**Background**

We make teaching kits and sell them direct to schools. Technology classes want a racing quadcopter that students screw and solder together, then fly through video goggles. Students crash often, so schools need a machine that they can repair between lessons. Goggles, handset and charger are sold separately.

**Goals**

- Fly on five-inch (127 mm) propellers, the racing class that schools enter.
- Give full thrust of at least six times the weight while carrying a 0.15 kg action camera.
- Carry a 19 mm wide pilot's camera that tilts from level to at least 35° up, holds its setting, and doesn't meet a gate lens first.
- Let a student replace one broken arm without opening the body.
- Let the flight log be read over USB-C with the body closed.
- Go together with hand tools and a soldering iron.

**Constraints**

- Volume is 300 kits a year, at a middle price for its class.
- Ready to fly, with battery but no action camera, it weighs at most 670 g.
- With propellers and battery fitted it goes into a storage tray of 340 x 340 x 100 mm.
- It takes the schools' six-cell, 1,400 mAh packs, 74 x 37 x 42 mm, with an XT60 plug. Packs are changed without tools.
- Spare boards and motors follow the trade's patterns: M3 at 30.5 x 30.5 mm for the control boards, and four M3 on a 16 mm circle for the motors.
- It withstands 40 N from a hand or a knock at an arm's tip, on the body's sides and on the end of the video antenna.
- It flies in dry weather, in air up to 40 °C, and lands on grass and hard floors.
- We are a plate-routing and printing shop. We don't work carbon-fibre laminate and can't print flexible polyurethane.

---

**What the brief means in forces**

At 670 g plus a 0.15 kg camera, six times the weight is 0.82 × 9.81 × 6 = 48 N, or 12 N from each rotor. I size the motors' mounts for 16 N. The 40 N knock at an arm's tip is larger and acts further out, so it sizes the arm.

**Five-inch discs round a narrow body**

A square X with motors 235 mm apart on the diagonal leaves 83.1 − 63.5 − 16.5 = 3 mm between a disc and a body 33 mm wide. Turning the arms to 48° from the body's axis raises that to 7.3 mm, and front and rear discs still clear each other by 30 mm. A square X with the same body clearance needs a 247 mm diagonal, so each arm grows by 6 mm. I take the wide X. It measures 284 x 302 mm over the discs.

**Four arms that come out singly**

A one-piece frame has fewer screws, but one bent arm scraps all of it. I use four separate arms, clamped between a bottom plate and a small clamp plate. Two M3 screws hold each arm, at 12 and 37 mm from the centre, in press nuts in the bottom plate.

The board stack's screws sit right above the arm roots. They are countersunk into the bottom plate, so an arm slides out beneath them. A window in the arm and another in the clamp plate let a hex key reach them.

**A metal arm light enough to race**

With carbon laminate ruled out, the frame is aluminium 7075-T6. Alloy 6061 weighs nearly the same and yields at about half the stress. Printed nylon is some forty times softer.

The arm is 11 mm wide and 6 mm thick. Channels 7.4 mm wide and 4.5 mm deep in its underside save 6.6 g an arm. The weakest section is where the long channel reaches full width, 47.7 mm from the centre. There the tip load gives 40 × (150 − 47.7) × 3.76 / 104 = 148 MPa, against a yield of about 500 MPa.

Stiffness is the price. With about 50 g at the motor, the arm's spring rate is 3 × 71,000 × 104 / 75.5³ = 51 N/mm, so it rings near 160 Hz. Hover is at roughly 10,000 rpm, or 170 Hz. A solid arm would ring higher, but four of them add 26 g to a machine that is already heavy. I keep the channels for now, use balanced propellers and float the boards on silicone grommets.

**Torque at each rotor**

The motor is a bought 2207 outrunner of 1,960 rpm/V, with the propeller straight on its shaft. It gives 4.9 mN m per ampere: 0.12 N m steady at 25 A and 0.19 N m peak at 40 A, where the propeller lifts about 15 N. Hover with the camera takes about 2.1 N a rotor, so about 0.19 × 2.1 / 15 = 0.03 N m. Two 4 x 9 x 4 mm ball bearings carry the shaft. A four-in-one speed controller of 50 A a channel covers the peak.

**Battery on top, boards between the plates**

A pack slung below needs legs of nearly 50 mm at every arm. On top, 5 mm of guard under each motor is enough, and the height with strap is 88 mm. A 20 mm strap passes through two slots in the top plate. A 3 mm rubber pad lifts the pack over the 1.65 mm screw heads at its front.

Eight 25 mm standoffs separate the two 2 mm plates. The speed controller and our own flight controller lie between them, each 38 mm square. The body swells to 49 mm there, which leaves 3.1 mm beside the boards for the motor wires.

**A nose that aims the camera**

Two M2 screws pinch the nose's cheeks onto the camera's case, and friction keeps the tilt. Blocks behind the camera stop it level, and the front wall stops it at 41°. The nose and top plate are open ahead of the lens. At full tilt the lens rim is still 3.2 mm behind the nose's front, so the nose shields it from a flat panel or a crossbar.

A round upright bulges into the 17 mm wide window until the sill or the tops of the window's sides stop it. The rim lies 11.5 mm above the sill and 9.5 mm below those tops, so the worst case is a craft pitched 16° nose down. There an upright may bulge in by 3.2 × cos 16° × (1 + 9.5 / 11.5) = 5.6 mm before it touches the lens. One 19 mm thick bulges in by 5.3 mm. With a front wall of 1.8 mm instead of 4.8 mm the rim would be only 0.2 mm back, and even a 100 mm post, which bulges in by 0.7 mm, would touch it. An upright thinner than 19 mm still can.

**Covers that pass a squeeze to the plates**

Nose, tail and side panels slide down over the standoffs, and the top plate traps them. Each side panel has a tab against the bottom plate's edge and a lip against the top plate's edge. A hand's grip therefore runs into metal after 0.25 mm of play.

**Current, leads and heat**

Four motors at 40 A draw 160 A, for seconds only, through an XT60 plug rated at 60 A. The plug is the only isolator. As the pack has no fuse, the speed controller limits the motors' current. It can't stop a short in the leads or on its own board, so the kit needs a current-limiting XT60 adapter, not yet in the parts list, for the first plug-in after any soldering or repair.

Power leads drop through a notch at the rear of the top plate, and a cable tie under the plate takes the pull of unplugging. Motor wires lie along the arms and enter through notches in the side panels. The receiver's plug has a blank fifth way, so it can't enter the socket that carries 12 V. The camera's lead lies in an S to leave slack for tilting. The video transmitter sits on a thermal pad on the bottom plate, with vents beside and above it.

**Making 300 a year**

Plates and arms are milled from sheet and black anodised. That needs no dedicated tools, and inside corners only have to suit a small cutter. Five cover shapes would need five moulds, which this volume doesn't repay. They are printed in PA12 powder, tough and free of supports in the pierced sides. PA12 is stiffer than polyurethane and will crack sooner in a hard crash.

The light covers are filament-printed in natural PETG to pass light. The battery pad is cut from EPDM sheet. Motors, propellers, camera, radios, speed controller, standoffs and fasteners are bought, as the XT60 adapter will be.

**Order of building and repair**

We press the nuts into the bottom plate before packing. The student fits the stack screws, arms, clamp plate, standoffs and motors with their guards, then solders the lower board. Lights, upper board and receiver follow, then nose, panels, tail and top plate. Propellers and battery come last.

To change an arm, the student cuts the tape, frees the light and unscrews the motor with its wires still soldered. Two arm screws then release it. The front right arm also carries the receiver's antenna, so its tie is cut too.

**Check against the brief**

- Five-inch propellers: met.
- Thrust of six times the weight with the camera: to be tested; estimated at 60 / 8.3 = 7.2.
- Carrying the action camera: not shown. Slots in the top plate can take a mount, but none is in the model yet and one has to be drawn.
- Camera tilt of 35°: met, 0 to 41°. Gate never met lens first: met for flat panels, crossbars and uprights of 19 mm or more; missed for a thinner round upright that enters the window. Whether the schools' gates have any is a question to the buyer; if so, the nose needs a narrower window or a deeper front wall. The nose's edges may show in the picture; how much is to be tested. Holding the tilt through a crash: to be tested.
- Arm change with the body closed: met.
- USB with the body closed: met as drawn, through a side window; a plug 12.35 mm wide passes with about 0.3 mm to spare on its tighter side. Powder printing can be off by as much, so the window has to grow a little.
- Hand tools and soldering iron: met, with the nuts pressed in by us. At about 87 HRB, 7075-T6 is too hard for common steel press nuts, which take sheet up to 80 HRB. The bottom plate needs nuts made for harder sheet, and their grip against turning is to be tested.
- Mass of 670 g: missed. The estimate is about 697 g, because of the aluminium frame. A question to the buyer: may another shop cut the arms, without channels, and the top plate from carbon laminate, at a higher price? They would weigh about 80 g instead of 114 g, which leaves 7 g for errors in the estimate, so a built machine must still be weighed. Carbon arms would carry away less of the video transmitter's heat, so the gyro's temperatures below would have to be estimated again first.
- Tray: met, 284 x 302 x 88 mm in 340 x 340 x 100 mm.
- Pack, strap and trade hole patterns: met. The 74 x 37 x 42 mm pack's strap and XT60 open by hand; boards have M3 at 30.5 x 30.5 mm, motors four M3 on a 16 mm circle.
- 40 N at the arm's tip: the arm meets it at 148 MPa; the plates that clamp it are to be tested. 40 N on the panels and antenna: to be tested.
- Air at 40 °C: to be tested. I estimate the gyro at about 74 °C in flight in 45 °C air, against its 85 °C limit. Standing still at full video power it would reach that limit even at 25 °C, so this case is missed. On the ground, students need a fan, which the kit still lacks. Low video power alone keeps the gyro to about 78 °C in 25 °C air, which isn't enough at 40 °C. On the ground the flight controller switches the transmitter off when the gyro reaches 80 °C, at the cost of the picture; whether that is enough at 40 °C is to be tested.
- Landing on grass and hard floors: to be tested; the guards are the lowest points.
- Dry weather: met; the boards have no seals.
- Middle price: not costed; bought parts and shop time have yet to be priced.

The arm's resonance near hover speed stays open and is the first thing to measure in flight. It must move away from hover before release: without channels the arms would ring near 220 Hz, at 26 g more in aluminium.

The buyer's answers on mass and on the gates' uprights also hold up the release: the model below still has the aluminium arms and top plate, and nothing that keeps an upright thinner than 19 mm off the lens.

design.py (build123d, millimetres) builds the pieces and their assembly, and ends with product, the parts list, where each made piece names the folder of its shop programs. Its other words: bodies: what moves as one, the first standing still; joins: how the copies of a body hold; joints: a tree, each at 0 in the pose drawn; holds_by: the pair that keeps a setting, or hand, or load; stops: copies that meet at the end of a range; cables: drawn only; order: each copy with the way it comes from, and how far; show: about six seconds of the product at work; in_place: wound, tied or threaded where it sits; yearly: how many are made in a year; spec: the ratings, loads, sizes and flows of such a product; drives: what moves each axis; tools: tool points with their payload; balances: it walks, flies, swims or balances. Part 1 of 2:

FILE: design.py
"""Five-inch FPV racing quadcopter. The nose points to -x, the left side is -y."""
import math

from build123d import *


# Layout
DIAGONAL = 235  # between opposite motors
MOTOR_R = DIAGONAL / 2
ARM_ANGLE = 48  # from the body's axis
GUARD_FLOOR, ARM_T, PLATE_T, BAY = 5, 6, 2, 25
CLAMP_T = 2
ARM_Z = GUARD_FLOOR
CLAMP_Z = ARM_Z - CLAMP_T
BOTTOM_Z = ARM_Z + ARM_T
DECK_Z = BOTTOM_Z + PLATE_T
ROOF_Z = DECK_Z + BAY
TOP_Z = ROOF_Z + PLATE_T
SIDES = (-1, 1)
CORNERS = [(-1, -1), (-1, 1), (1, 1), (1, -1)]  # front left, front right, rear right, rear left
BLADE_ANGLES = (42, 114, 24, 91)
M2_CLEAR, M3_CLEAR = 2.2, 3.2
SINK_D = 6.8  # ISO 10642 M3, under the battery and over the arms
PRESS_NUT_HOLE = 4.2  # M3 press nut
STACK_PITCH = 30.5  # 30.5 x 30.5 flight stack standard
MOTOR_PCD = 16  # 16 x 16 M3 motor standard

# Arm and motor guard; outlines are one side's corners as (along, across, radius)
ARM_HALF, ARM_TIP = 5.5, 150
ARM_ROOT = [(1, 0, 1.5), (9, 7, 3), (24, 7, 20), (33, ARM_HALF, 20)]
ARM_PAD = [(97, ARM_HALF, 12), (111, 11.8, 5), (MOTOR_R, 9.8, 5), (124, 11.8, 5), (131, 7, 8), (ARM_TIP, 4.5, 2.5)]
ARM_SCREWS = (12, 37)  # from the centre
ARM_WINDOW = (17, 31)  # from and to; through arm and clamp plate a key reaches the stack's screws
ARM_WINDOW_W, CLAMP_WINDOW_W = 6.5, 5.5
CHANNELS, CHANNEL_W, CHANNEL_DEPTH = [(44, 105), (128, 141)], 7.4, 4.5  # in the arm's underside
SHAFT_RELIEF_D = 7
TIP_HOLE_AT, TIP_HOLE_D = 145, 3
GUARD_OUTLINE = [(90, 8.6, 3), (98, 8, 8), (111, 14, 6), (MOTOR_R, 11.4, 4), (124, 14, 6), (132, 8.6, 8), (142, 8, 4)]
GUARD_H, PRINT_PLAY = 9, 0.25
GUARD_VENT_D, GUARD_HOLLOWS, GUARD_HOLLOW_W, GUARD_SOLE = 6, [(93, 107), (128, 139)], 9, 1.8
LIMITER_D, LIMITER_L, LIMITER_HEAD = 5, 3, (7, 1)  # headed sleeves carry the motor screws' clamp through the guard
MOTOR_SCREW_Z = ARM_Z - LIMITER_L  # an M3 x 12 enters the motor by 3, and its head stays off the ground

# Body
NOSE_X, NOSE_END_X, PANEL_END_X, PLATE_END_X = -78, -33, 64, 65
BODY_HALF, BULGE_HALF = 16.5, 24.5
BULGE_X, WAIST_X = (-20.5, 16.5), 27
FRONT_POST, NOSE_POST, REAR_POST = (-71, 12.5), (-37, 12.5), (61, 10.5)
MID_POST = (26.5, 12.5)
POST_D, POST_THREAD, POST_CHAMFER = 5, 8, 0.3  # M3 x 25 standoff
SLEEVE_D, SLEEVE_BORE = 8, 5.3
FLOOR_HALF, FLOOR_WAIST, EAR_END = (16, 14), (10.5, 20.75, 4), 42  # half width in front and at the rear
FLOOR_NOTCH = (2.6, 17.3)  # half width, and y of its floor; the lights' leads come in here
ROOF_REAR_HALF = 15.5
WINDOW_W, WINDOW_CORNER = 16, 3  # the plates' windows save weight and let air through
FLOOR_WINDOWS, PAD_WINDOWS, VENT_WINDOW = [(-66, -52), (-33, -22)], [(-26, -10), (-4, 16)], (32, 43)  # from and to in x
CLAMP_CROTCH = (13, 15)  # between the arms, on x and on y
LENS_NOTCH, LEAD_NOTCH = (-67, 8.5), (49, 6.5)  # x and half width
ROOF_SLOT_X, ROOF_SLOT_W, ROOF_SLOT_PITCH, ROOF_SLOT_L = -51, 3.5, 8, (20, 23)  # outer and middle length
ROOF_RECESS = (23.3, 5)  # half width between the bulge's corners, run-in

# Nose
NOSE_WALL, NOSE_FRONT_WALL = 2, 4.8  # deep in front, to keep a gate's round upright off the lens
NOSE_END_R = 3
WINDOW_HALF, WINDOW_SILL, WINDOW_R = 8.5, 4, 3  # open to the top; heights count from the deck
SILL_DEPTH = 8.5  # ties the nose's two sides together under the camera
CHEEK_X, CHEEK_H = (-68.5, -59.5), 20
TILT_STOP = (3, 8, 6)  # thickness, half gap, height
TONGUE_L, TONGUE_W, GROOVE_WALL = 1.6, 1.4, 1.3  # holds the side panel's front end
NOSE_RECESS, NOSE_RECESS_DEPTH = [(-68, 2.5, 0.9), (-47.5, 23.5, 0.9), (-68, 23.5, 0.9)], 0.8
NOSE_OPENING = [(-58, 7, 0.6), (-41, 7, 1), (-41, 23, 0.8)]
PIVOT_X, PIVOT_Z, PIVOT_BORE_D = -63.5, DECK_Z + 15.5, 4.2
PIVOT_GRIP = 3  # under the heads of the M2 screws that keep the tilt

# Side panels; heights count from the deck
PANEL_WALL, PANEL_END_WALL = 2.4, 1.6  # thinner beside the tail
PANEL_LIP = (25, 1.5)  # length and height; it bears on the top plate's edge
PANEL_TAB = (17, 2, 1.8)  # length, thickness and reach below the deck; it bears on the bottom plate's edge
LEAF_WINDOW_X = -4
USB_X = -3  # under the flight controller, at the window's waist: a USB-C plug of 12.35 x 6.5 passes there
LEAF_WINDOW = [(-5.6, 0, 0.6), (-13.5, 7.5, 1.2), (-8, 10.3, 4), (0, 9.8, 6), (5.6, 4.2, 0.6), (8.5, 10, 1), (11.5, 6.8, 2.5), (10.8, 2.8, 2), (7.5, 0, 0.6)]
VENT_X, VENT_PITCH, VENT_FLATS, VENT_ROWS = 44, 5.5, 2.8, (5, 4, 5, 4, 5)
WIRE_NOTCH_H, WIRE_NOTCH = 6.5, {-1: (-9.5, 0.3), 1: (-7, 3)}  # across the front and the rear arm
KNUCKLE_H, PANEL_HEEL_X = 3.6, 59

# Tail and antenna
TAIL_X, TAIL_NECK = 57, BODY_HALF - PANEL_END_WALL - PRINT_PLAY  # between the panels
TAIL_PLAN = [(TAIL_X, TAIL_NECK, 0), (63, TAIL_NECK, 0), (64.8, BODY_HALF, 0), (72, BODY_HALF, 40), (90, 12, 0)]
TAIL_HEEL, TAIL_TIP_Z = (PANEL_END_X, DECK_Z + KNUCKLE_H), TOP_Z - 8
ANTENNA_AT, ANTENNA_TILT, ANTENNA_D, ANTENNA_END = (85, 0, TOP_Z - 1), 20, 17, 26
TAIL_BOSS_D, TAIL_BOSS_L, TAIL_WALL = 12.5, 17, 2
SMA_D, SMA_PITCH, SMA_FLATS, SMA_END, SMA_NUT_T = 6.35, 0.706, 8, 8, 1.8  # SMA bulkhead jack, 1/4-36
ANTENNA_START, ANTENNA_NECK = 2.2, 13

# Propeller, 5 x 4.3 inch, three blades
PROP_D, BLADES, HUB_D, HUB_H, HUB_DRAFT = 127, 3, 13.6, 7, 1
HUB_BORE, BORE_DRAFT = 5.1, 0.6  # M5 motor shaft
HUB_POCKET = (4.55, 1.5, 24, 5)  # radius, width, arc, depth; between the blades
BLADE_LAND, BLADE_CAMBER = 0.25, 0.04  # the trailing edge's thickness; the arch as a share of the chord
BLADE = [  # radius, leading edge, trailing edge, rise, thickness; the root flares into the hub
    (3.5, 4.6, -4.6, 3.6, 4.4), (6, 4.7, -4.9, 4.1, 3.6), (9, 5.4, -5.7, 4.9, 2.6), (15, 7.2, -7.3, 5.9, 1.9), (22, 8.7, -7.2, 6.1, 1.6),
    (30, 9.5, -5.8, 6, 1.3), (40, 9.2, -3.6, 5, 1.05), (50, 7.8, -2.2, 3.6, 0.8), (57, 5.8, -2.1, 2.6, 0.65), (61, 3.9, -2.1, 1.8, 0.55),
    (62.7, 2.4, -1.7, 1.2, 0.45), (PROP_D / 2, 0.9, -0.8, 0.5, 0.3)]
NUT_H = 5

# Motor 2207; heights count from its mounting face
BELL_D, SEAT_Z, SEAT_D, STUD_END = 28, 16.5, 11, 29.5
BASE_D, BASE_T, TUBE_D = 24, 3.2, 11
STATOR_D, STATOR_H, STATOR_Z, TEETH, TOOTH_W, POLES = 22, 7, 5.2, 12, 1.7, 14
BEARING_BORE, BEARING_D, BEARING_W, BEARING_Z = 4, 9, 4, (2.6, 8.8)  # two 684 bearings
RING_Z, RING_WALL, AIR_GAP, SPOKES = (3.8, 13), 1, 0.2, 6
TUBE_TOP = BEARING_Z[1] + BEARING_W

# Arm lights and motor wires
LIGHT_AT, LIGHT_L, LIGHT_W, LIGHT_H, LIGHT_WALL = 34.5, 38, 6, 3, 0.95
LIGHT_LUMP = (9, 7.4, 4.4)
STRIP_L, STRIP_W, STRIP_T, STRIP_X = 35.5, 3.6, 0.8, 1.25
WIRE_D, WIRE_PITCH = 1.6, 1.8  # 20 AWG
WIRE_LANDS, WIRE_LIFT = 50, 0.1  # from here outward the wires lie on the arm
TAPE_SPAN, TAPE_T = (74, 89), 0.3  # between the light and the guard

# Stack
BOARD_W, BOARD_T, BOARD_HOLE = 38, 1.6, 4
GROMMET_D, GROMMET_LIP, SPACER_H, M3_NUT_H = 6.6, 2.2, 3, 2.4  # the lips as the lock nuts squeeze them
GROMMET_H = BOARD_T + 2 * GROMMET_LIP
ESC_Z = DECK_Z + M3_NUT_H + GROMMET_LIP
FC_Z = ESC_Z + GROMMET_H + SPACER_H
PHASE_PADS, POWER_TAB = (3, 6.5, 10), (22, 4.8)
SOCKET_DEPTH, SOCKET_H, PLUG_OUT = 4.3, 2.9, 1.5  # JST SH
SOCKETS = {  # ways, middle of the mouth on the flight controller, the way it faces, on top
    "link": (8, (-18, 0), 180, False), "camera": (3, (-18, 5), 180, True),
    "receiver": (5, (-18, -5), 180, True),  # one way is blank: its plug is too wide for the video socket, which carries 12 V
    "video": (4, (18, 7.2), 0, True), "left lights": (3, (7, -16.5), 270, False), "right lights": (3, (7, 16.5), 90, False)}
BUZZER_AT, BUZZER_SIZE = (7.8, 15.2), (5, 5, 2.5)  # on the flight controller
CAP_D, CAP_L, CAP_LEGS, CAP_LEG_D = 10, 16, 4.4, 1.1  # the legs in their insulating sleeves
CAP_AT, CAP_TILT = (24, 0, DECK_Z + 14), 20  # it lies on the power leads, which rise clear of the video transmitter
LEAD_BELOW, LEAD_DROP_X = 5.1, 53.5  # the power leads under the capacitor's axis, and where they leave the body
TIE_W, TIE_T, TIE_HEAD, CAP_TIE_AT = 2.5, 1, 4.5, 10.5  # cable ties

# Camera and radios
CAMERA_W, CAMERA_X, LENS_D, LENS_END = 19, (-2.5, 8.5), 10, -8.5  # 19 mm micro camera, M2 side threads, short M8 lens
LENS_CHAMFER = 0.6  # the rim stays behind the nose's front at every tilt
CAMERA_DROP = 3  # it hangs by its upper threads
CAMERA_TILT, CAMERA_RANGE = 10, (0, 41)
VTX_X, VTX_W, VTX_PITCH, VTX_T, VTX_FIN = 43.5, 25.5, 20, 4.5, 3  # 20 x 20 M2 standard
VTX_FINS_W, VTX_SOCKET, VTX_COAX = 15, (0, 10.5, 3), (4, -10.5, 1.5)  # x, y and height of its two connectors
THERMAL_PAD_T = 0.5  # leads the transmitter's heat into the frame
VTX_Z = DECK_Z + THERMAL_PAD_T
RX_X, RX_SIZE, FOAM_T = -44.5, (11, 16, 2.4), 1
RX_COAX = (2, 5, 1.2)  # x, y and height of its antenna connector
DIPOLE_AT, DIPOLE_L, DIPOLE_D, DIPOLE_HUB = 62, 65, 2.6, (13, 9, 3)  # across the underside of the front right arm
DIPOLE_TIE_AT = 55.5  # between two lamps

# Battery, pad, strap and plugs
PACK_X, PACK_W, PACK_H, PACK_R = (-35, 39), 37, 42, 3
PACK_CAPS, PACK_TAPER, WRAP_T, CELLS = (3, 16), (9, 4, 5), 0.5, 6  # front and rear cap; taper's length, inset in y and z
PAD_X, PAD_HALF, PAD_T, PAD_R = (-31, 22), 15, 3, 3  # it ends short of the top plate's screws and lifts the pack over their heads
PACK_Z = TOP_Z + PAD_T
STRAP_X, STRAP_W, STRAP_T, STRAP_SLOT = 2, 20, 1.5, (22, 3)
BUCKLE = (27, 13, 3, 15)  # length, height, thickness, middle above the pad
XT60_AT, XT60_TILT, XT60_W, XT60_H, XT60_L = (72, 0, PACK_Z + 21), 36, 15.6, 8, (11, 16)  # drone's half, battery's half
XT60_POLES, LEAD_D = 7.2, 4  # 12 AWG
BALANCE_AT, BALANCE_TILT, BALANCE_SIZE = (67, -12.5, PACK_Z + 24), 38, (7.5, 5, 17.4)  # JST XH, 7 ways


def on_arm(along, across, sx=1, sy=1):
    """A place on an arm; across counts toward the body's flank."""
    c, s = math.cos(math.radians(ARM_ANGLE)), math.sin(math.radians(ARM_ANGLE))
    return sx * (along * c - across * s), sy * (along * s + across * c)


def square(pitch, x=0):
    return [(x + sx * pitch / 2, sy * pitch / 2) for sx, sy in CORNERS]


def pairs(*places):
    return [(x, side * y) for x, y in places for side in SIDES]


def both_sides(half):
    """The corners of one side, followed by their mirror image."""
    return [*half, *[(x, -y, r) for x, y, r in reversed(half) if y]]


def outline(corners):
    """A face with straight sides through corners (x, y, radius)."""
    turning = sum(a[0] * b[1] - a[1] * b[0] for a, b in zip(corners, corners[1:] + corners[:1]))
    with BuildSketch(mode=Mode.PRIVATE) as shape:
        Polygon(*[c[:2] for c in (corners if turning > 0 else corners[::-1])], align=None)
        for x, y, radius in corners:
            if radius:
                fillet(shape.vertices().sort_by_distance((x, y, 0))[0], radius)
    return shape.sketch


def slots(spans, width):
    """Round-ended slots on the x axis; spans: from and to."""
    with BuildSketch(mode=Mode.PRIVATE) as shape:
        for start, end in spans:
            with Locations(((start + end) / 2, 0)):
                SlotOverall(end - start, width)
    return shape.sketch


def windows(spans):
    """A plate's windows on the x axis; spans: from and to."""
    with BuildSketch(mode=Mode.PRIVATE) as shape:
        for start, end in spans:
            with Locations(((start + end) / 2, 0)):
                RectangleRounded(end - start, WINDOW_W, WINDOW_CORNER)
    return shape.sketch


ARMS = [Rot(0, 0, math.degrees(math.atan2(*on_arm(1, 0, *corner)[::-1]))) for corner in CORNERS]
POST_PLACES = pairs(FRONT_POST, NOSE_POST, MID_POST, REAR_POST)
ARM_SCREW_PLACES = [on_arm(along, 0, *corner) for corner in CORNERS for along in ARM_SCREWS]
MOTOR_HOLES = square(MOTOR_PCD * math.cos(math.radians(45)), MOTOR_R)
ARM_OUTLINE = both_sides(ARM_ROOT + ARM_PAD)
BASE = (Align.CENTER, Align.CENTER, Align.MIN)
UPWARD = Rot(180, 0, 0)


def make_arm():
    """Underside up, as it lies on the router."""
    with BuildPart() as arm:
        with BuildSketch():
            add(outline(ARM_OUTLINE))
            add(slots([ARM_WINDOW], ARM_WINDOW_W), mode=Mode.SUBTRACT)
        extrude(amount=ARM_T)
        with BuildSketch(Plane.XY.offset(ARM_T)):
            add(slots(CHANNELS, CHANNEL_W))
        extrude(amount=-CHANNEL_DEPTH, mode=Mode.SUBTRACT)
        with Locations(*[(along, 0) for along in ARM_SCREWS], *MOTOR_HOLES):
            Hole(M3_CLEAR / 2)
        with Locations((MOTOR_R, 0)):
            Hole(SHAFT_RELIEF_D / 2)
        with Locations((TIP_HOLE_AT, 0)):
            Hole(TIP_HOLE_D / 2)
    return arm.part


def ear(sx):
    """Corners round the lug that lies on an arm's root, from the body's end toward its middle."""
    corners = [(33, -ARM_HALF, 8), (EAR_END, -ARM_HALF, 4.5), (EAR_END, ARM_HALF, 4.5), (32, ARM_HALF, 8)]
    return [(*on_arm(along, across, sx), radius) for along, across, radius in corners]


def make_bottom_plate():
    """Underside up, as it lies on the router; the stack's screws sink into it, so that each arm slides out alone."""
    x, y, radius = FLOOR_WAIST
    front, rear = FLOOR_HALF
    side, floor = FLOOR_NOTCH
    notch = [(-side, y, 1), (-side, floor, 2), (side, floor, 2), (side, y, 1)]
    half = [(NOSE_X + 0.5, front, 3.5), (-WAIST_X, front, 6), *ear(-1)[1:], (-x, y, radius), *notch, FLOOR_WAIST, *ear(1)[:0:-1],
            (WAIST_X, front, 6), (PLATE_END_X - 0.5, rear, 3.5)]
    with BuildPart() as plate:
        with BuildSketch():
            add(outline(both_sides(half)))
            add(windows(FLOOR_WINDOWS), mode=Mode.SUBTRACT)
        extrude(amount=PLATE_T)
        with Locations(*POST_PLACES):
            Hole(M3_CLEAR / 2)
        with Locations(*[(x, y, PLATE_T) for x, y in square(STACK_PITCH)]):
            CounterSinkHole(M3_CLEAR / 2, SINK_D / 2, counter_sink_angle=90)
        with Locations(*ARM_SCREW_PLACES):
            Hole(PRESS_NUT_HOLE / 2)
        with Locations(*square(VTX_PITCH, VTX_X)):
            Hole(M2_CLEAR / 2)
    return plate.part


def make_clamp_plate():
    x, y = CLAMP_CROTCH
    with BuildPart() as plate:
        with BuildSketch():
            add(outline(both_sides([(-x, 0, 8), *ear(-1), (0, y, 8), *ear(1)[::-1], (x, 0, 8)])))
            with Locations(*ARMS):
                add(slots([ARM_WINDOW], CLAMP_WINDOW_W), mode=Mode.SUBTRACT)
        extrude(amount=CLAMP_T)
        with Locations(*ARM_SCREW_PLACES):
            Hole(M3_CLEAR / 2)
    return plate.part


def make_top_plate():
    recess, run = ROOF_RECESS
    half = [(*LENS_NOTCH, 2), (NOSE_X, LENS_NOTCH[1], 3), (NOSE_X, BODY_HALF, 4), (NOSE_END_X, BODY_HALF, 3), (BULGE_X[0], BULGE_HALF, 2),
            (BULGE_X[0] + run, recess, 4), (BULGE_X[1] - run, recess, 4), (BULGE_X[1], BULGE_HALF, 2), (WAIST_X, BODY_HALF, 3),
            (PLATE_END_X, ROOF_REAR_HALF, 4), (PLATE_END_X, LEAD_NOTCH[1], 3), (*LEAD_NOTCH, 3)]
    with BuildPart() as plate:
        with BuildSketch():
            add(outline(both_sides(half)))
            with Locations(*pairs((ROOF_SLOT_X, ROOF_SLOT_PITCH))):
                SlotOverall(ROOF_SLOT_L[0], ROOF_SLOT_W, mode=Mode.SUBTRACT)
            with Locations((ROOF_SLOT_X, 0)):
                SlotOverall(ROOF_SLOT_L[1], ROOF_SLOT_W, mode=Mode.SUBTRACT)
            with Locations(*pairs((STRAP_X, (PACK_W + STRAP_T) / 2))):  # for a 20 mm strap
                SlotOverall(*STRAP_SLOT, mode=Mode.SUBTRACT)
            add(windows([*PAD_WINDOWS, VENT_WINDOW]), mode=Mode.SUBTRACT)
        extrude(amount=PLATE_T)
        with Locations(*pairs(FRONT_POST, NOSE_POST, REAR_POST)):
            Hole(M3_CLEAR / 2)
        with Locations(*[(x, y, PLATE_T) for x, y in pairs(MID_POST)]):
            CounterSinkHole(M3_CLEAR / 2, SINK_D / 2, counter_sink_angle=90)
    return plate.part


def make_motor_guard():
    head_d, head_t = LIMITER_HEAD
    with BuildPart() as guard:
        with BuildSketch():
            add(outline(both_sides(GUARD_OUTLINE)))
        extrude(amount=GUARD_H)
        chamfer(guard.edges().group_by(Axis.Z)[0], 0.5)
        with BuildSketch(Plane.XY.offset(GUARD_FLOOR)):
            add(outline(ARM_OUTLINE))
            offset(amount=PRINT_PLAY)
        extrude(amount=GUARD_H, mode=Mode.SUBTRACT)
        with BuildSketch(Plane.XY.offset(GUARD_SOLE)):
            add(slots(GUARD_HOLLOWS, GUARD_HOLLOW_W))
        extrude(amount=GUARD_H, mode=Mode.SUBTRACT)
        with Locations(*[Pos(x, y) * UPWARD for x, y in MOTOR_HOLES]):
            CounterBoreHole(LIMITER_D / 2 + PRINT_PLAY, head_d / 2 + PRINT_PLAY, MOTOR_SCREW_Z + head_t)
        with Locations((MOTOR_R, 0)):
            Hole(GUARD_VENT_D / 2)
    return guard.part


def make_nose():
    inner, front = BODY_HALF - NOSE_WALL, NOSE_X + NOSE_FRONT_WALL
    clear, sleeve = CAMERA_W / 2, SLEEVE_D / 2
    rear = (NOSE_POST[0] - sleeve, NOSE_POST[1] - sleeve)
    room = [(front, clear + 1, 0), (FRONT_POST[0] + sleeve, clear + 1, 0), (FRONT_POST[0] + sleeve, inner, 0), (rear[0], inner, 0), (*rear, sleeve - 0.2), (0, rear[1], 0)]
    with BuildPart() as nose:
        with BuildSketch():
            add(outline(both_sides([(NOSE_X, BODY_HALF, sleeve), (NOSE_END_X, BODY_HALF, NOSE_END_R)])))
            add(outline(both_sides(room)), mode=Mode.SUBTRACT)
        extrude(amount=BAY)
        with Locations(*pairs((sum(CHEEK_X) / 2, (inner + clear) / 2))):  # cheeks that pinch the camera
            Box(CHEEK_X[1] - CHEEK_X[0], inner - clear, CHEEK_H, align=BASE)
        with Locations((NOSE_X + SILL_DEPTH / 2, 0)):
            Box(SILL_DEPTH, 2 * FRONT_POST[1], WINDOW_SILL, align=BASE)
        thickness, gap, height = TILT_STOP
        with Locations(*pairs((PIVOT_X + CAMERA_X[1] + thickness / 2, (inner + gap) / 2))):  # stops for the level camera
            Box(thickness, inner - gap, height, align=BASE)
        with Locations(*pairs((NOSE_END_X + TONGUE_L / 2, NOSE_POST[1]))):
            Box(TONGUE_L, TONGUE_W, BAY, align=BASE)
        with Locations(*pairs(FRONT_POST, NOSE_POST)):
            Hole(SLEEVE_BORE / 2)
        with BuildSketch(Plane.YZ.offset(NOSE_X)):
            with Locations((0, WINDOW_SILL + BAY)):
                RectangleRounded(2 * WINDOW_HALF, 2 * BAY, WINDOW_R)
        extrude(amount=NOSE_FRONT_WALL, mode=Mode.SUBTRACT)
        with BuildSketch(Plane.XZ):
            add(outline(NOSE_OPENING))
        extrude(amount=BODY_HALF, both=True, mode=Mode.SUBTRACT)
        for side in SIDES:
            with BuildSketch(Plane.XZ.offset(side * BODY_HALF)):
                add(outline(NOSE_RECESS))
            extrude(amount=NOSE_RECESS_DEPTH, both=True, taper=42, mode=Mode.SUBTRACT)
            with Locations(Plane((PIVOT_X, side * BODY_HALF, PIVOT_Z - DECK_Z), z_dir=(0, side, 0))):
                CounterBoreHole(M2_CLEAR / 2, PIVOT_BORE_D / 2, BODY_HALF - clear - PIVOT_GRIP, BODY_HALF)
    return nose.part


def make_right_panel():
    start = NOSE_END_X + PRINT_PLAY
    skin = [(start, BODY_HALF, 0), (BULGE_X[0], BULGE_HALF, 2), (BULGE_X[1], BULGE_HALF, 2), (WAIST_X, BODY_HALF, 2), (PANEL_END_X, BODY_HALF, 0)]
    shift, back, cheek = PANEL_WALL / 4, start + TONGUE_L + GROOVE_WALL, NOSE_POST[1] - TONGUE_W / 2 - PRINT_PLAY - GROOVE_WALL
    lining = [(PANEL_END_X, BODY_HALF - 0.6, 0), (PANEL_END_X - 1, BODY_HALF - PANEL_END_WALL, 0), (TAIL_X, BODY_HALF - PANEL_END_WALL, 0),
              (TAIL_X - 1, BODY_HALF - PANEL_WALL, 0), (WAIST_X - shift, BODY_HALF - PANEL_WALL, 0), (BULGE_X[1] - shift, BULGE_HALF - PANEL_WALL, 1),
              (BULGE_X[0] + shift, BULGE_HALF - PANEL_WALL, 1), (back, BODY_HALF - shift, 0), (back, cheek, 0), (start, cheek, 0)]
    with BuildPart() as panel:
        with BuildSketch():
            add(outline(skin + lining))
            with Locations((MID_POST[0], MID_POST[1] + 0.1)):
                Circle(SLEEVE_D / 2)
            with Locations((NOSE_END_X, NOSE_POST[1])):  # groove for the nose's tongue
                Rectangle(2 * (TONGUE_L + PRINT_PLAY), TONGUE_W + 2 * PRINT_PLAY, mode=Mode.SUBTRACT)
        extrude(amount=BAY)
        with Locations((sum(BULGE_X) / 2, BULGE_HALF, BAY)):
            Box(PANEL_LIP[0], BULGE_HALF - ROOF_RECESS[0] - PRINT_PLAY, PANEL_LIP[1], align=(Align.CENTER, Align.MAX, Align.MIN))
        length, thickness, reach = PANEL_TAB
        face = FLOOR_WAIST[1] + PRINT_PLAY
        with BuildSketch(Plane.YZ):  # tab that backs the lower edge, with a lead-in
            add(outline([(face + 0.5, -reach, 0), (face + thickness, -reach, 0), (face + thickness, 2 * thickness, 0), (face, thickness, 0), (face, 0.5 - reach, 0)]))
        extrude(amount=length / 2, both=True)
        with BuildSketch(Plane.XZ):  # the lower rear corner runs on into the tail's slope
            add(outline([(PANEL_HEEL_X, 0, 0), (PANEL_END_X, 0, 0), (PANEL_END_X, KNUCKLE_H, 0)]))
        extrude(amount=-BULGE_HALF, mode=Mode.SUBTRACT)
        with BuildSketch():  # knuckle under the tail
            with Locations(REAR_POST):
                Circle(SLEEVE_D / 2)
                Rectangle(SLEEVE_D / 2, BODY_HALF - PANEL_END_WALL / 2 - REAR_POST[1], align=(Align.MAX, Align.MIN))
        extrude(amount=KNUCKLE_H)
        with Locations(MID_POST, REAR_POST):
            Hole(SLEEVE_BORE / 2)
        with BuildSketch(Plane.XZ):
            with Locations((LEAF_WINDOW_X, BAY / 2)):
                add(outline(both_sides(LEAF_WINDOW)))
        extrude(amount=-BULGE_HALF, mode=Mode.SUBTRACT)
        with BuildSketch(Plane.XZ.offset(-BODY_HALF)):
            for row, count in enumerate(VENT_ROWS):
                with Locations((VENT_X, BAY / 2 + (row - 2) * VENT_PITCH * math.sin(math.radians(60)))):
                    with GridLocations(VENT_PITCH, 0, count, 1):
                        RegularPolygon(VENT_FLATS / 2, 6, major_radius=False, rotation=30)
        extrude(amount=PANEL_WALL, both=True, mode=Mode.SUBTRACT)
        for sx, (a, b) in WIRE_NOTCH.items():
            with BuildSketch():
                add(outline([(*on_arm(along, across, sx), 0) for along, across in ((26, a), (38, a), (38, b), (26, b))]))
            extrude(amount=WIRE_NOTCH_H, mode=Mode.SUBTRACT)
    return panel.part


def make_left_panel():
    with BuildPart() as panel:
        add(make_right_panel())
        mirror(about=Plane.XZ, mode=Mode.REPLACE)
    return panel.part


ANTENNA_PLANE = Plane(ANTENNA_AT, x_dir=(0, 1, 0), z_dir=(math.cos(math.radians(ANTENNA_TILT)), 0, math.sin(math.radians(ANTENNA_TILT))))


def make_tail():
    def back(z):
        return ANTENNA_AT[0] - (z - ANTENNA_AT[2]) * math.tan(math.radians(ANTENNA_TILT)), z

    side = [(TAIL_X, TAIL_HEEL[1], 0), (*TAIL_HEEL, 0), (*back(TAIL_TIP_Z), 1.5), (*back(TOP_Z), 0), (PLATE_END_X + PLATE_T, TOP_Z, 0),
            (PLATE_END_X, ROOF_Z, 0), (TAIL_X, ROOF_Z, 0)]
    with BuildPart() as tail:
        with BuildSketch(Plane.XZ):
            add(outline(side))
        extrude(amount=BODY_HALF + 1, both=True)
        with BuildSketch():
            add(outline(both_sides(TAIL_PLAN)))
        extrude(amount=2 * TOP_Z, mode=Mode.INTERSECT)
        with BuildSketch(ANTENNA_PLANE):
            Circle(TAIL_BOSS_D / 2)
        extrude(amount=-TAIL_BOSS_L)
        with BuildSketch(ANTENNA_PLANE.offset(-TAIL_WALL)):  # keeps the SMA jack from turning
            RegularPolygon(SMA_FLATS / 2 + PRINT_PLAY, 6, major_radius=False)
        extrude(amount=-2 * BAY, mode=Mode.SUBTRACT)
        with Locations(ANTENNA_PLANE):
            Hole(SMA_D / 2 + 0.15, TAIL_WALL)
        with Locations(*pairs(REAR_POST)):
            Cylinder(SLEEVE_BORE / 2, TOP_Z, align=BASE, mode=Mode.SUBTRACT)
    return tail.part


def make_light_cover():
    start, inside = (Align.MIN, Align.CENTER, Align.MIN), LIGHT_W - 2 * LIGHT_WALL
    with BuildPart() as cover:
        Box(*LIGHT_LUMP, align=start)
        fillet(cover.edges().filter_by(Axis.Z), 2.4)
        fillet(cover.edges().group_by(Axis.Z)[-1], 2)
        with BuildSketch(Plane.YZ.offset(LIGHT_LUMP[0] / 2)):
            add(outline([(-LIGHT_W / 2, 0, 0), (LIGHT_W / 2, 0, 0), (LIGHT_W / 2, LIGHT_H, 0.8), (-LIGHT_W / 2, LIGHT_H, 0.8)]))
        extrude(amount=LIGHT_L - LIGHT_LUMP[0] / 2)
        with Locations((STRIP_X - PRINT_PLAY, 0)):  # room for the strip and its solder joints
            Box(STRIP_L + 2 * PRINT_PLAY, inside, LIGHT_H - LIGHT_WALL, align=start, mode=Mode.SUBTRACT)
        Box(STRIP_X, 1.8, LIGHT_H - LIGHT_WALL, align=start, mode=Mode.SUBTRACT)  # way out for the lead
    return cover.part


def make_battery_pad():
    with BuildPart() as pad:
        with BuildSketch():
            with Locations((sum(PAD_X) / 2, 0)):
                RectangleRounded(PAD_X[1] - PAD_X[0], 2 * PAD_HALF, PAD_R)
            add(windows(PAD_WINDOWS), mode=Mode.SUBTRACT)
        extrude(amount=PAD_T)
    return pad.part


# Propellers, bought
def blade_section(station):
    """An aerofoil with a round nose, from the trailing edge over the back and home along the face."""
    radius, lead, trail, rise, thickness = station
    nose, chord = Vector(radius, lead, (HUB_H + rise) / 2), Vector(0, trail - lead, -rise)
    across = Vector(0, -rise, lead - trail).normalized()

    def skin(share, way):
        half = 1.3 * (thickness - BLADE_LAND / 3) * math.sqrt(share) * (1 - share) + BLADE_LAND / 2 * share
        return nose + chord * share + across * (4 * BLADE_CAMBER * chord.length * share * (1 - share) + way * half)

    points = [skin((k / 6) ** 2, math.copysign(1, -k)) for k in range(-6, 7)]
    return Face(Wire([Edge.make_spline(points, parameters=list(range(13))), Edge.make_line(points[-1], points[0])]))


def blade():
    with BuildPart(mode=Mode.PRIVATE) as one:
        loft([blade_section(station) for station in BLADE])
    return one.part


def make_propeller_ccw():
    radius, width, arc, depth = HUB_POCKET
    with BuildPart() as propeller:
        Cone(HUB_D / 2, HUB_D / 2 - HUB_H * math.tan(math.radians(HUB_DRAFT)), HUB_H, align=BASE, rotation=(0, 0, 180 / BLADES))
        with PolarLocations(0, BLADES):
            add(blade())
        Cone(HUB_BORE / 2 + HUB_H * math.tan(math.radians(BORE_DRAFT)), HUB_BORE / 2, HUB_H, align=BASE, mode=Mode.SUBTRACT)
        with BuildSketch():
            with PolarLocations(0, BLADES, 180 / BLADES):
                SlotArc(Edge.make_circle(radius, start_angle=-arc / 2, end_angle=arc / 2), width)
        extrude(amount=depth, taper=1, mode=Mode.SUBTRACT)
    return propeller.part


def make_propeller_cw():
    with BuildPart() as propeller:
        add(make_propeller_ccw())
        mirror(about=Plane.XZ, mode=Mode.REPLACE)
    return propeller.part


# Circuit boards, bare
def make_flight_controller():
    with BuildPart() as board:
        with BuildSketch():
            RectangleRounded(BOARD_W, BOARD_W, (BOARD_W - STACK_PITCH) / 2)
        extrude(amount=BOARD_T)
        with Locations(*square(STACK_PITCH)):
            Hole(BOARD_HOLE / 2)
    return board.part


def make_light_strip():
    with BuildPart() as board:
        Box(STRIP_L, STRIP_W, STRIP_T, align=(Align.MIN, Align.CENTER, Align.MIN))
    return board.part


# Bought parts
def turned(profile):
    """A solid of revolution about z from its half section (radius, z)."""
    with BuildPart(mode=Mode.PRIVATE) as solid:
        with BuildSketch(Plane.XZ):
            add(outline([(p[0], p[1], p[2] if len(p) > 2 else 0) for p in profile]))
        revolve(axis=Axis.Z)
    return solid.part


def make_sleeve(outside, bore, length):
    with BuildPart() as sleeve:
        Cylinder(outside / 2, length, align=BASE)
        Hole(bore / 2)
    return sleeve.part


def make_standoff():  # its knurl is left plain
    with BuildPart() as post:
        Cylinder(POST_D / 2, BAY, align=BASE)
        chamfer(post.edges().filter_by(GeomType.CIRCLE), POST_CHAMFER)
        for end in (Plane.XY.offset(BAY), Plane.YX):
            with Locations(end):
                Hole(2.5 / 2, POST_THREAD + 2)
                Hole(3 / 2, POST_THREAD)
    return post.part


def make_limiter():
    head_d, head_t = LIMITER_HEAD
    with BuildPart() as limiter:
        Cylinder(LIMITER_D / 2, LIMITER_L, align=BASE)
        chamfer(limiter.edges().group_by(Axis.Z)[-1], 0.2)
        Cylinder(head_d / 2, head_t, align=BASE)
        Hole(M3_CLEAR / 2)
    return limiter.part


def make_screw(d, length, head, key, socket):
    """head: its half section from the shank's end of it; socket: top and floor of the hexagon."""
    with BuildPart() as screw:
        add(turned([(0, -length), (d * 0.38, -length), (d / 2, d * 0.12 - length), *head, (0, head[-1][1])]))
        with BuildSketch(Plane.XY.offset(socket[1])):
            RegularPolygon(key / 2, 6, major_radius=False)
        extrude(amount=socket[0] - socket[1], mode=Mode.SUBTRACT)
    return screw.part


def make_button_screw(length):  # ISO 7380 M3
    return make_screw(3, length, [(1.5, 0), (2.85, 0), (2.85, 0.35), (2.15, 1.35, 2), (1.25, 1.65)], 2, (1.65, 0.5))


def make_sunk_screw(length):  # ISO 10642 M3
    return make_screw(3, length, [(1.5, -1.86), (3.36, 0)], 2, (0, -1.2))


def make_cap_screw(length):  # ISO 4762 M2
    return make_screw(2, length, [(1, 0), (1.9, 0), (1.9, 1.8), (1.7, 2)], 1.5, (2, 0.9))


def make_nut(d, flats, height):
    with BuildPart() as nut:
        with BuildSketch():
            RegularPolygon(flats / 2, 6, major_radius=False)
        extrude(amount=height)
        Hole(d / 2)
    return nut.part


def make_lock_nut():  # ISO 10511 M3
    with BuildPart() as nut:
        add(make_nut(3, 5.5, M3_NUT_H))
        add(turned([(1.5, M3_NUT_H), (2.6, M3_NUT_H), (2.6, 4, 0.4), (1.5, 4)]))
    return nut.part


def make_press_nut():
    with BuildPart() as nut:
        add(turned([(1.5, -0.9), (PRESS_NUT_HOLE / 2, -0.9), (PRESS_NUT_HOLE / 2, 0), (3.15, 0), (3.15, 1.5), (1.5, 1.5)]))
    return nut.part


def make_propeller_nut():
    with BuildPart() as nut:
        add(make_nut(5, 8, 3.6))
        add(turned([(2.5, 0), (5.1, 0), (5.1, 0.6), (3.8, 1.3), (3.8, NUT_H, 0.9), (2.5, NUT_H)]))
    return nut.part


def make_grommet():
    lip, neck = GROMMET_D / 2, BOARD_HOLE / 2
    with BuildPart() as grommet:
        add(turned([(1.5, -GROMMET_LIP), (lip, -GROMMET_LIP, 0.6), (lip, 0), (neck, 0), (neck, BOARD_T), (lip, BOARD_T),
                    (lip, BOARD_T + GROMMET_LIP, 0.6), (1.5, BOARD_T + GROMMET_LIP)]))
    return grommet.part


def make_motor_base():
    seat, tube = BEARING_D / 2, TUBE_D / 2
    with BuildPart() as base:
        with BuildSketch():
            Circle(BASE_D / 2)
            with PolarLocations(BASE_D / 2 + 1, 4):  # open for air and leads
                Circle(BASE_D / 4, mode=Mode.SUBTRACT)
        extrude(amount=BASE_T)
        Hole(seat)
        add(turned([(seat, 0), (tube + 0.7, 0), (tube + 0.7, STATOR_Z), (tube, STATOR_Z), (tube, TUBE_TOP), (seat, TUBE_TOP), (seat, BEARING_Z[1]),
                    (seat - 0.5, BEARING_Z[1]), (seat - 0.5, BEARING_Z[0] + BEARING_W), (seat, BEARING_Z[0] + BEARING_W)]))
        with PolarLocations(MOTOR_PCD / 2, 4, 45):
            Hole(3 / 2)
    return base.part


def make_motor_stator():
    with BuildPart() as stator:
        with BuildSketch(Plane.XY.offset(STATOR_Z)):
            Circle(STATOR_D / 2)
            Circle(STATOR_D / 2 - 0.8, mode=Mode.SUBTRACT)
            with PolarLocations(STATOR_D / 2, TEETH, 180 / TEETH):
                Rectangle(3, 1.3, mode=Mode.SUBTRACT)
            with PolarLocations(0, TEETH):
                Rectangle(STATOR_D / 2 - 0.4, TOOTH_W, align=(Align.MIN, Align.CENTER))
            Circle(TUBE_D / 2 + 1.1)
            Circle(TUBE_D / 2, mode=Mode.SUBTRACT)
        extrude(amount=STATOR_H)
    return stator.part


def make_motor_winding():
    inner, outer = TUBE_D / 2 + 1.3, STATOR_D / 2 - 1.1
    with BuildPart(mode=Mode.PRIVATE) as coil:
        with BuildSketch(Plane.YZ.offset(inner)):
            with Locations((0, STATOR_Z + STATOR_H / 2)):
                SlotOverall(STATOR_H + 3, 3.4, rotation=90)
                Rectangle(TOOTH_W, STATOR_H, mode=Mode.SUBTRACT)
        extrude(amount=outer - inner)
    with BuildPart() as winding:
        with PolarLocations(0, TEETH):
            add(coil.part)
        with Locations((0, 0, STATOR_Z + STATOR_H + 0.2)):  # links between the coils
            add(make_sleeve(2 * inner + 1, 2 * inner - 1, 0.7))
    return winding.part


def make_motor_ring():
    with BuildPart() as ring:
        with BuildSketch(Plane.XY.offset(STATOR_Z)):  # magnets
            Circle(BELL_D / 2 - RING_WALL)
            Circle(STATOR_D / 2 + AIR_GAP, mode=Mode.SUBTRACT)
            with PolarLocations(STATOR_D / 2, POLES):
                Rectangle(6, 1, mode=Mode.SUBTRACT)
        extrude(amount=STATOR_H)
        with Locations((0, 0, RING_Z[0])):
            add(make_sleeve(BELL_D, BELL_D - 2 * RING_WALL, RING_Z[1] - RING_Z[0]))
    return ring.part


def make_motor_cap():
    rim, bore = BELL_D / 2, BEARING_BORE / 2
    with BuildPart(mode=Mode.PRIVATE) as windows:
        with BuildSketch():
            Circle(rim - 1.8)
            Circle(SEAT_D / 2 + 0.3, mode=Mode.SUBTRACT)
            with PolarLocations(0, SPOKES):
                Rectangle(rim, 1.8, align=(Align.MIN, Align.CENTER), mode=Mode.SUBTRACT)
        extrude(amount=SEAT_Z)
    with BuildPart() as cap:
        add(turned([(bore, TUBE_TOP), (2.8, TUBE_TOP), (2.8, 14.4), (rim - 2.5, 14.2), (rim - 2, RING_Z[1]), (rim, RING_Z[1]), (rim, 14.4), (rim - 1, 15.3),
                    (SEAT_D / 2, SEAT_Z - 0.5), (SEAT_D / 2, SEAT_Z), (bore, SEAT_Z)]))
        add(windows.part, mode=Mode.SUBTRACT)
    return cap.part


def make_motor_shaft():
    with BuildPart() as shaft:
        add(turned([(1.25, BEARING_Z[0]), (BEARING_BORE / 2, BEARING_Z[0]), (BEARING_BORE / 2, SEAT_Z), (2.5, SEAT_Z), (2.5, STUD_END - 0.5),
                    (2, STUD_END), (1, STUD_END), (1, SEAT_Z), (0, SEAT_Z), (0, BEARING_Z[0] + 5), (1.25, BEARING_Z[0] + 5)]))
    return shaft.part


def make_motor_screw():
    z = BEARING_Z[0]
    with BuildPart() as screw:  # with its washer
        add(turned([(0, z - 2), (2.3, z - 2, 0.5), (2.3, z - 0.5), (2.75, z - 0.5), (2.75, z), (1.25, z), (1.25, z + 4), (0, z + 4)]))
    return screw.part


def make_socket(ways):  # socket and plug as one
    """Side-entry socket with its plug; the mouth is at the origin and faces +x."""
    with BuildPart() as socket:
        Box(SOCKET_DEPTH, ways + 2, SOCKET_H, align=(Align.MAX, Align.CENTER, Align.MIN))
        with Locations((0, 0, SOCKET_H / 2)):
            Box(PLUG_OUT, ways + 1, SOCKET_H - 0.9, align=(Align.MIN, Align.CENTER, Align.CENTER))
    return socket.part


def make_buzzer():
    with BuildPart() as buzzer:
        Box(*BUZZER_SIZE, align=BASE)
        with Locations((0, 0, BUZZER_SIZE[2])):  # sound hole
            Hole(0.5, 0.8)
    return buzzer.part


def make_speed_controller():
    edge = BOARD_W / 2
    with BuildPart() as esc:
        with BuildSketch():
            RectangleRounded(BOARD_W, BOARD_W, (BOARD_W - STACK_PITCH) / 2)
            with Locations(*pairs((POWER_TAB[0] - 2, POWER_TAB[1]))):
                RectangleRounded(10, 6.4, 1.5)
        extrude(amount=BOARD_T)
        with Locations(*square(STACK_PITCH)):
            Hole(BOARD_HOLE / 2)
        with Locations(*[(sx * x, sy * (edge - 1.2), BOARD_T / 2) for sx, sy in CORNERS for x in PHASE_PADS]):  # motor pads
            Box(2.4, 2.6, BOARD_T + 0.4)
        with Locations(*[(0, side * 12.5, BOARD_T / 2) for side in SIDES]):  # twelve transistors on each face
            with GridLocations(3.8, 0, 6, 1):
                Box(3.3, 5, BOARD_T + 2)
        with Locations((1, 0, BOARD_T)):  # a controller and a gate driver for each motor
            with GridLocations(5.5, 9, 4, 2):
                Box(4, 4, 0.9, align=BASE)
        with Locations((15, 0, BOARD_T)):  # current shunt
            Box(3.2, 6.4, 0.8, align=BASE)
        with Locations(Location((*SOCKETS["link"][1], BOARD_T), (0, 0, 180))):
            add(make_socket(SOCKETS["link"][0]))
    return esc.part


def make_capacitor():
    back = Vector(-2, 0, 0).rotate(Axis.Y, -CAP_TILT)
    drop = ESC_Z + BOARD_T - CAP_AT[2]
    end = Plane.YZ.rotated((0, -CAP_TILT, 0))
    with BuildPart() as capacitor:
        with BuildSketch(end):
            Circle(CAP_D / 2)
        extrude(amount=CAP_L)
        fillet(capacitor.edges().filter_by(GeomType.CIRCLE), 0.7)
        for side in SIDES:
            y = side * CAP_LEGS / 2
            with BuildLine() as leg:
                FilletPolyline((0, y, 0), (back.X, y, back.Z), (back.X, y, drop), radius=1.2)
            with BuildSketch(Plane((0, y, 0), z_dir=end.z_dir)):
                Circle(CAP_LEG_D / 2)
            sweep(path=leg.line)
    return capacitor.part


def make_capacitor_tie():
    """Round the capacitor and the two power leads under it; the origin lies between the leads."""
    with BuildSketch() as bundle:
        with BuildLine() as rims:
            CenterArc((0, LEAD_BELOW), CAP_D / 2, 0, 360)
            for side in SIDES:
                CenterArc((side * POWER_TAB[1], 0), LEAD_D / 2, 0, 360)
        make_hull(rims.edges())
    return cable_tie(bundle.sketch, (POWER_TAB[1] + (LEAD_D + TIE_HEAD + TIE_T) / 2, 0))


def make_lead_tie():
    """Drawn tight round the power leads, it bears under the top plate when the plug is pulled."""
    with BuildSketch() as bundle:
        SlotCenterToCenter(XT60_POLES, LEAD_D, rotation=90)
    return cable_tie(bundle.sketch, (-(LEAD_D + TIE_HEAD + TIE_T) / 2, 0))


def arm_bundle(*corners):
    """The section across an arm, the motor wires on it and further corners; the origin is the middle of its underside."""
    top = ARM_T + WIRE_LIFT + WIRE_D
    wires = [(side * (WIRE_PITCH + WIRE_D / 2), top, 1) for side in SIDES]
    return outline([*wires, *corners])


def make_dipole_tie():
    _, width, height = DIPOLE_HUB
    light = ARM_HALF + LIGHT_H
    bundle = arm_bundle((ARM_HALF, ARM_T, 0), (ARM_HALF, 0, 0), (width / 2, -height, 0), (-width / 2, -height, 0), (-light, 0, 0), (-light, ARM_T, 0))
    return cable_tie(bundle, (ARM_HALF + (TIE_HEAD + TIE_T) / 2, ARM_T / 2))


def cable_tie(bundle, head):
    with BuildPart() as tie:
        with BuildSketch():
            offset(bundle, amount=TIE_T)
            with Locations(head):
                RectangleRounded(TIE_HEAD, TIE_HEAD, 0.6)
            add(bundle, mode=Mode.SUBTRACT)
        extrude(amount=-TIE_W)
    return tie.part


def make_camera():
    with BuildPart() as camera:
        with BuildSketch(Plane.XZ):
            with Locations((sum(CAMERA_X) / 2, 0)):
                RectangleRounded(CAMERA_X[1] - CAMERA_X[0], CAMERA_W, 1)
        extrude(amount=CAMERA_W / 2, both=True)
        with BuildSketch(Plane.YZ):
            Circle(LENS_D / 2)
        extrude(amount=LENS_END)
        chamfer(camera.edges().group_by(Axis.X)[0], LENS_CHAMFER)
        with Locations(Plane((LENS_END, 0, 0), z_dir=(-1, 0, 0))):
            Hole(LENS_D / 2 - 1.5, 2)
        with Locations((CAMERA_X[1], 0, 3)):  # plug
            Box(3, 6, 2.5)
        for side in SIDES:
            with Locations(Plane((0, side * CAMERA_W / 2, CAMERA_DROP), z_dir=(0, side, 0))):
                Hole(2 / 2, 3.5)
    return camera.part


def make_camera_lens():
    with BuildPart() as lens:
        with BuildSketch() as half:
            with BuildLine():
                Polyline((LENS_END, 0), (LENS_END + 2, 0), (LENS_END + 2, LENS_D / 2 - 1.5), (LENS_END + 1.2, LENS_D / 2 - 1.5))
                TangentArc((LENS_END, 0), (LENS_END + 1.2, LENS_D / 2 - 1.5), tangent=(0, 1))
            make_face()
        revolve(half.sketch, axis=Axis.X)
    return lens.part


def make_video_transmitter():
    with BuildPart() as vtx:
        with BuildSketch():
            RectangleRounded(VTX_W, VTX_W, (VTX_W - VTX_PITCH) / 2)
        extrude(amount=VTX_T)
        with Locations((0, 0, VTX_T)):  # heat sink
            with GridLocations(2.8, 0, 6, 1):
                Box(1.2, VTX_FINS_W, VTX_FIN, align=BASE)
        with Locations((*VTX_SOCKET[:2], VTX_T)):  # upright socket with its keyed plug
            Box(6, 2.9, VTX_SOCKET[2], align=BASE)
        with Locations((*VTX_COAX[:2], VTX_T)):  # antenna connector
            Cylinder(1.3, VTX_COAX[2], align=BASE)
        with Locations(*square(VTX_PITCH)):
            Hole(2 / 2)
    return vtx.part


def make_thermal_pad():
    with BuildPart() as pad:
        with BuildSketch():
            RectangleRounded(VTX_W, VTX_W, (VTX_W - VTX_PITCH) / 2)
        extrude(amount=THERMAL_PAD_T)
        with Locations(*square(VTX_PITCH)):
            Hole(M2_CLEAR / 2)
    return pad.part


def make_receiver():
    with BuildPart() as receiver:
        with BuildSketch():
            RectangleRounded(*RX_SIZE[:2], 1)
        extrude(amount=RX_SIZE[2])
        with Locations((*RX_COAX[:2], RX_SIZE[2])):  # antenna connector
            Cylinder(1, RX_COAX[2], align=BASE)
    return receiver.part


def make_dipole():
    """The origin is the middle of the two rods; the hub points to -x."""
    length, width, height = DIPOLE_HUB
    with BuildPart() as dipole:
        with Locations((DIPOLE_D - length / 2, 0)):
            Box(length, width, height)
        fillet(dipole.edges().filter_by(Axis.Z), 1)
        Cylinder(DIPOLE_D / 2, DIPOLE_L, rotation=(90, 0, 0))
    return dipole.part


def make_foam_tape():
    with BuildPart() as tape:
        Box(RX_SIZE[0] - 1, RX_SIZE[1] - 1, FOAM_T, align=BASE)
    return tape.part


def make_wire_tape():
    """Wound round the arm and the three motor wires."""
    bundle = arm_bundle((ARM_HALF, ARM_T, 0), (ARM_HALF, 0, 0), (-ARM_HALF, 0, 0), (-ARM_HALF, ARM_T, 0))
    with BuildPart() as tape:
        with BuildSketch(Plane.YZ.offset(TAPE_SPAN[0])):
            offset(bundle, amount=TAPE_T)
            add(bundle, mode=Mode.SUBTRACT)
        extrude(amount=TAPE_SPAN[1] - TAPE_SPAN[0])
    return tape.part


def make_antenna_socket():
    with BuildPart() as jack:
        with BuildSketch(Plane.XY.offset(-TAIL_WALL)):
            RegularPolygon(SMA_FLATS / 2, 6, major_radius=False)
        extrude(amount=-2.5)
        add(turned([(0, -10), (1.6, -10), (1.6, -TAIL_WALL - 1), (SMA_D / 2, -TAIL_WALL - 1), (SMA_D / 2, SMA_END), (0, SMA_END)]))
    return jack.part

def make_antenna():
    with BuildPart() as antenna:
        add(turned([(SMA_D / 2, ANTENNA_START), (ANTENNA_NECK / 2, ANTENNA_START), (ANTENNA_D / 2, SMA_END - 1, 4), (ANTENNA_D / 2, ANTENNA_END, 1.5),
                    (0, ANTENNA_END), (0, SMA_END), (SMA_D / 2, SMA_END)]))
    return antenna.part


def pack_section(x):
    return Plane((x, 0, PACK_H / 2), x_dir=(0, 1, 0), z_dir=(1, 0, 0))


CELL_X = (PACK_X[0] + 1.5, PACK_X[1] - PACK_TAPER[0] - 1)
CELL_T = (PACK_H - 2 * WRAP_T) / CELLS


def make_battery_wrap():
    with BuildPart() as wrap:
        with BuildSketch(pack_section(PACK_X[0] + PACK_CAPS[0])):
            RectangleRounded(PACK_W, PACK_H, PACK_R)
            RectangleRounded(PACK_W - 2 * WRAP_T, PACK_H - 2 * WRAP_T, PACK_R - WRAP_T, mode=Mode.SUBTRACT)
        extrude(amount=PACK_X[1] - PACK_X[0] - sum(PACK_CAPS))
    return wrap.part


def make_battery_cells():
    with BuildPart() as cells:
        with BuildSketch(pack_section(CELL_X[0])):
            with GridLocations(0, CELL_T, 1, CELLS):
                RectangleRounded(PACK_W - 2 * WRAP_T, CELL_T - 0.3, PACK_R - WRAP_T)
            Rectangle(PACK_W - 4 * PACK_R, PACK_H - 2 * WRAP_T)  # tape between the pouches
        extrude(amount=CELL_X[1] - CELL_X[0])
    return cells.part


def make_battery_front():
    with BuildPart() as cap:
        with BuildSketch(pack_section(PACK_X[0])):
            RectangleRounded(PACK_W, PACK_H, PACK_R)
        extrude(amount=PACK_CAPS[0])
        fillet(cap.edges().group_by(Axis.X)[0], 1.4)
        with BuildSketch(pack_section(PACK_X[0])):
            RectangleRounded(PACK_W - 6, PACK_H - 6, 1.5)
        extrude(amount=0.4, mode=Mode.SUBTRACT)
        with BuildSketch(pack_section(CELL_X[0])):
            RectangleRounded(PACK_W - 2 * WRAP_T, PACK_H - 2 * WRAP_T, PACK_R - WRAP_T)
        extrude(amount=PACK_CAPS[0], mode=Mode.SUBTRACT)
    return cap.part


def make_battery_rear():
    length, in_y, in_z = PACK_TAPER
    with BuildPart() as cap:
        with BuildSketch(pack_section(PACK_X[1] - length)):
            RectangleRounded(PACK_W, PACK_H, PACK_R)
        with BuildSketch(pack_section(PACK_X[1])):
            RectangleRounded(PACK_W - 2 * in_y, PACK_H - 2 * in_z, PACK_R + 2)
        loft()
        extrude(cap.faces().sort_by(Axis.X)[0], amount=PACK_CAPS[1] - length)
        with BuildSketch(pack_section(CELL_X[1])):
            RectangleRounded(PACK_W - 2 * WRAP_T, PACK_H - 2 * WRAP_T, PACK_R - WRAP_T)
        extrude(amount=-PACK_CAPS[1], mode=Mode.SUBTRACT)
    return cap.part


def make_strap():
    """Round the pack and under the top plate, its end doubled back through the buckle; z = 0 is the pack's underside."""
    low, half = ROOF_Z - PACK_Z, PACK_W / 2
    length, height, thickness, middle = BUCKLE

    def loop(out):
        return outline([(-half - out, low - out, 0.2 + out), (half + out, low - out, 0.2 + out), (half + out, PACK_H + out, PACK_R + out),
                        (-half - out, PACK_H + out, PACK_R + out)])

    with BuildPart() as strap:
        with BuildSketch(Plane.YZ):
            add(loop(2 * STRAP_T))
            with Locations((-PACK_W, middle - height / 4)):
                Rectangle(PACK_W - 5, PACK_H, align=Align.MIN, mode=Mode.INTERSECT)
            add(loop(STRAP_T))
            add(loop(0), mode=Mode.SUBTRACT)
        extrude(amount=STRAP_W / 2, both=True)
        with BuildSketch(Plane.XZ.offset(half + 0.2)):
            with Locations((0, middle)):
                RectangleRounded(length, height, 2.5)
                Rectangle(STRAP_W + 1, height - 5, mode=Mode.SUBTRACT)
        extrude(amount=thickness + 0.6)
    return strap.part


def xt60_section(inset=0):
    half, high = XT60_W / 2 - inset, XT60_H / 2 - inset
    return outline([(-half, -high, 0.5), (half - 2, -high, 0.5), (half, 2 - high, 0.5), (half, high - 2, 0.5), (half - 2, high, 0.5), (-half, high, 0.5)])


def make_power_plug():
    with BuildPart() as plug:
        with BuildSketch(Plane.YZ):
            add(xt60_section())
        extrude(amount=-XT60_L[0])
        with BuildSketch(Plane.YZ):
            add(xt60_section(1))
        extrude(amount=-7, mode=Mode.SUBTRACT)
    return plug.part


def make_battery_plug():
    with BuildPart() as plug:
        with BuildSketch(Plane.YZ):
            add(xt60_section(-0.5))
        extrude(amount=XT60_L[1])
        fillet(plug.edges().group_by(Axis.X)[-1], 0.4)
        with BuildSketch(Plane.YZ):
            add(xt60_section(1))
        extrude(amount=-7)
    return plug.part


def make_balance_plug():
    with BuildPart() as plug:
        Box(*BALANCE_SIZE, align=(Align.MIN, Align.CENTER, Align.CENTER))
        with Locations((0, -BALANCE_SIZE[1] / 2, 0)):  # keys
            with Locations((0, 0, -5), (0, 0, 5)):
                Box(BALANCE_SIZE[0], 1.4, 1, align=(Align.MIN, Align.CENTER, Align.CENTER))
    return plug.part


# Places
MOTORS = [arm * Pos(MOTOR_R, 0, BOTTOM_Z) for arm in ARMS]
ROTORS = [Pos(*on_arm(MOTOR_R, 0, *corner), BOTTOM_Z) * Rot(0, 0, angle) for corner, angle in zip(CORNERS, BLADE_ANGLES)]
LIGHTS = [Plane((*on_arm(LIGHT_AT, ARM_HALF, *c), ARM_Z + ARM_T / 2), x_dir=(*on_arm(1, 0, *c), 0), z_dir=(*on_arm(0, 1, *c), 0)).location for c in CORNERS]
PIVOT = Pos(PIVOT_X, 0, PIVOT_Z) * Rot(0, CAMERA_TILT, 0)
PIVOT_SEATS = [PIVOT * Pos(0, side * (CAMERA_W / 2 + PIVOT_GRIP), 0) * Rot(-side * 90, 0, 0) for side in SIDES]
CAMERA = PIVOT * Pos(0, 0, -CAMERA_DROP)
XT60 = Pos(XT60_AT) * Rot(0, -XT60_TILT, 0)
BALANCE = Pos(BALANCE_AT) * Rot(0, -BALANCE_TILT, 0)
ANTENNA = ANTENNA_PLANE.location
POWER_LEADS = Pos(CAP_AT) * Rot(0, -CAP_TILT, 0) * Pos(0, 0, -LEAD_BELOW)
DIPOLE = ARMS[1] * Pos(DIPOLE_AT, 0, ARM_Z - DIPOLE_HUB[2] / 2)
SOCKET_PLACES = {name: Pos(*at, FC_Z + BOARD_T * on_top) * Rot(0, 0, facing) * Rot(0 if on_top else 180, 0, 0) for name, (_, at, facing, on_top) in SOCKETS.items()}

if __name__ == "__main__":
    arm, guard, standoff, cover, strip, tape = make_arm(), make_motor_guard(), make_standoff(), make_light_cover(), make_light_strip(), make_wire_tape()
    ccw, cw, prop_nut, press_nut, grommet = make_propeller_ccw(), make_propeller_cw(), make_propeller_nut(), make_press_nut(), make_grommet()
    base, stator, winding, ring = make_motor_base(), make_motor_stator(), make_motor_winding(), make_motor_ring()
    cap, shaft, shaft_screw = make_motor_cap(), make_motor_shaft(), make_motor_screw()
    outer_race, inner_race = make_sleeve(BEARING_D, 5.8, BEARING_W), make_sleeve(5.6, BEARING_BORE, BEARING_W)
    m3x8, m3x12, sunk8, sunk25 = make_button_screw(8), make_button_screw(12), make_sunk_screw(8), make_sunk_screw(25)
    m2x6, limiter, m3_nut, lock_nut = make_cap_screw(6), make_limiter(), make_nut(3, 5.5, M3_NUT_H), make_lock_nut()
    m3_spacer, socket3 = make_sleeve(6, M3_CLEAR, SPACER_H), make_socket(3)
    assembly = Compound(children=[
        Pos(0, 0, DECK_Z) * UPWARD * make_bottom_plate(),  # Bottom plate-1
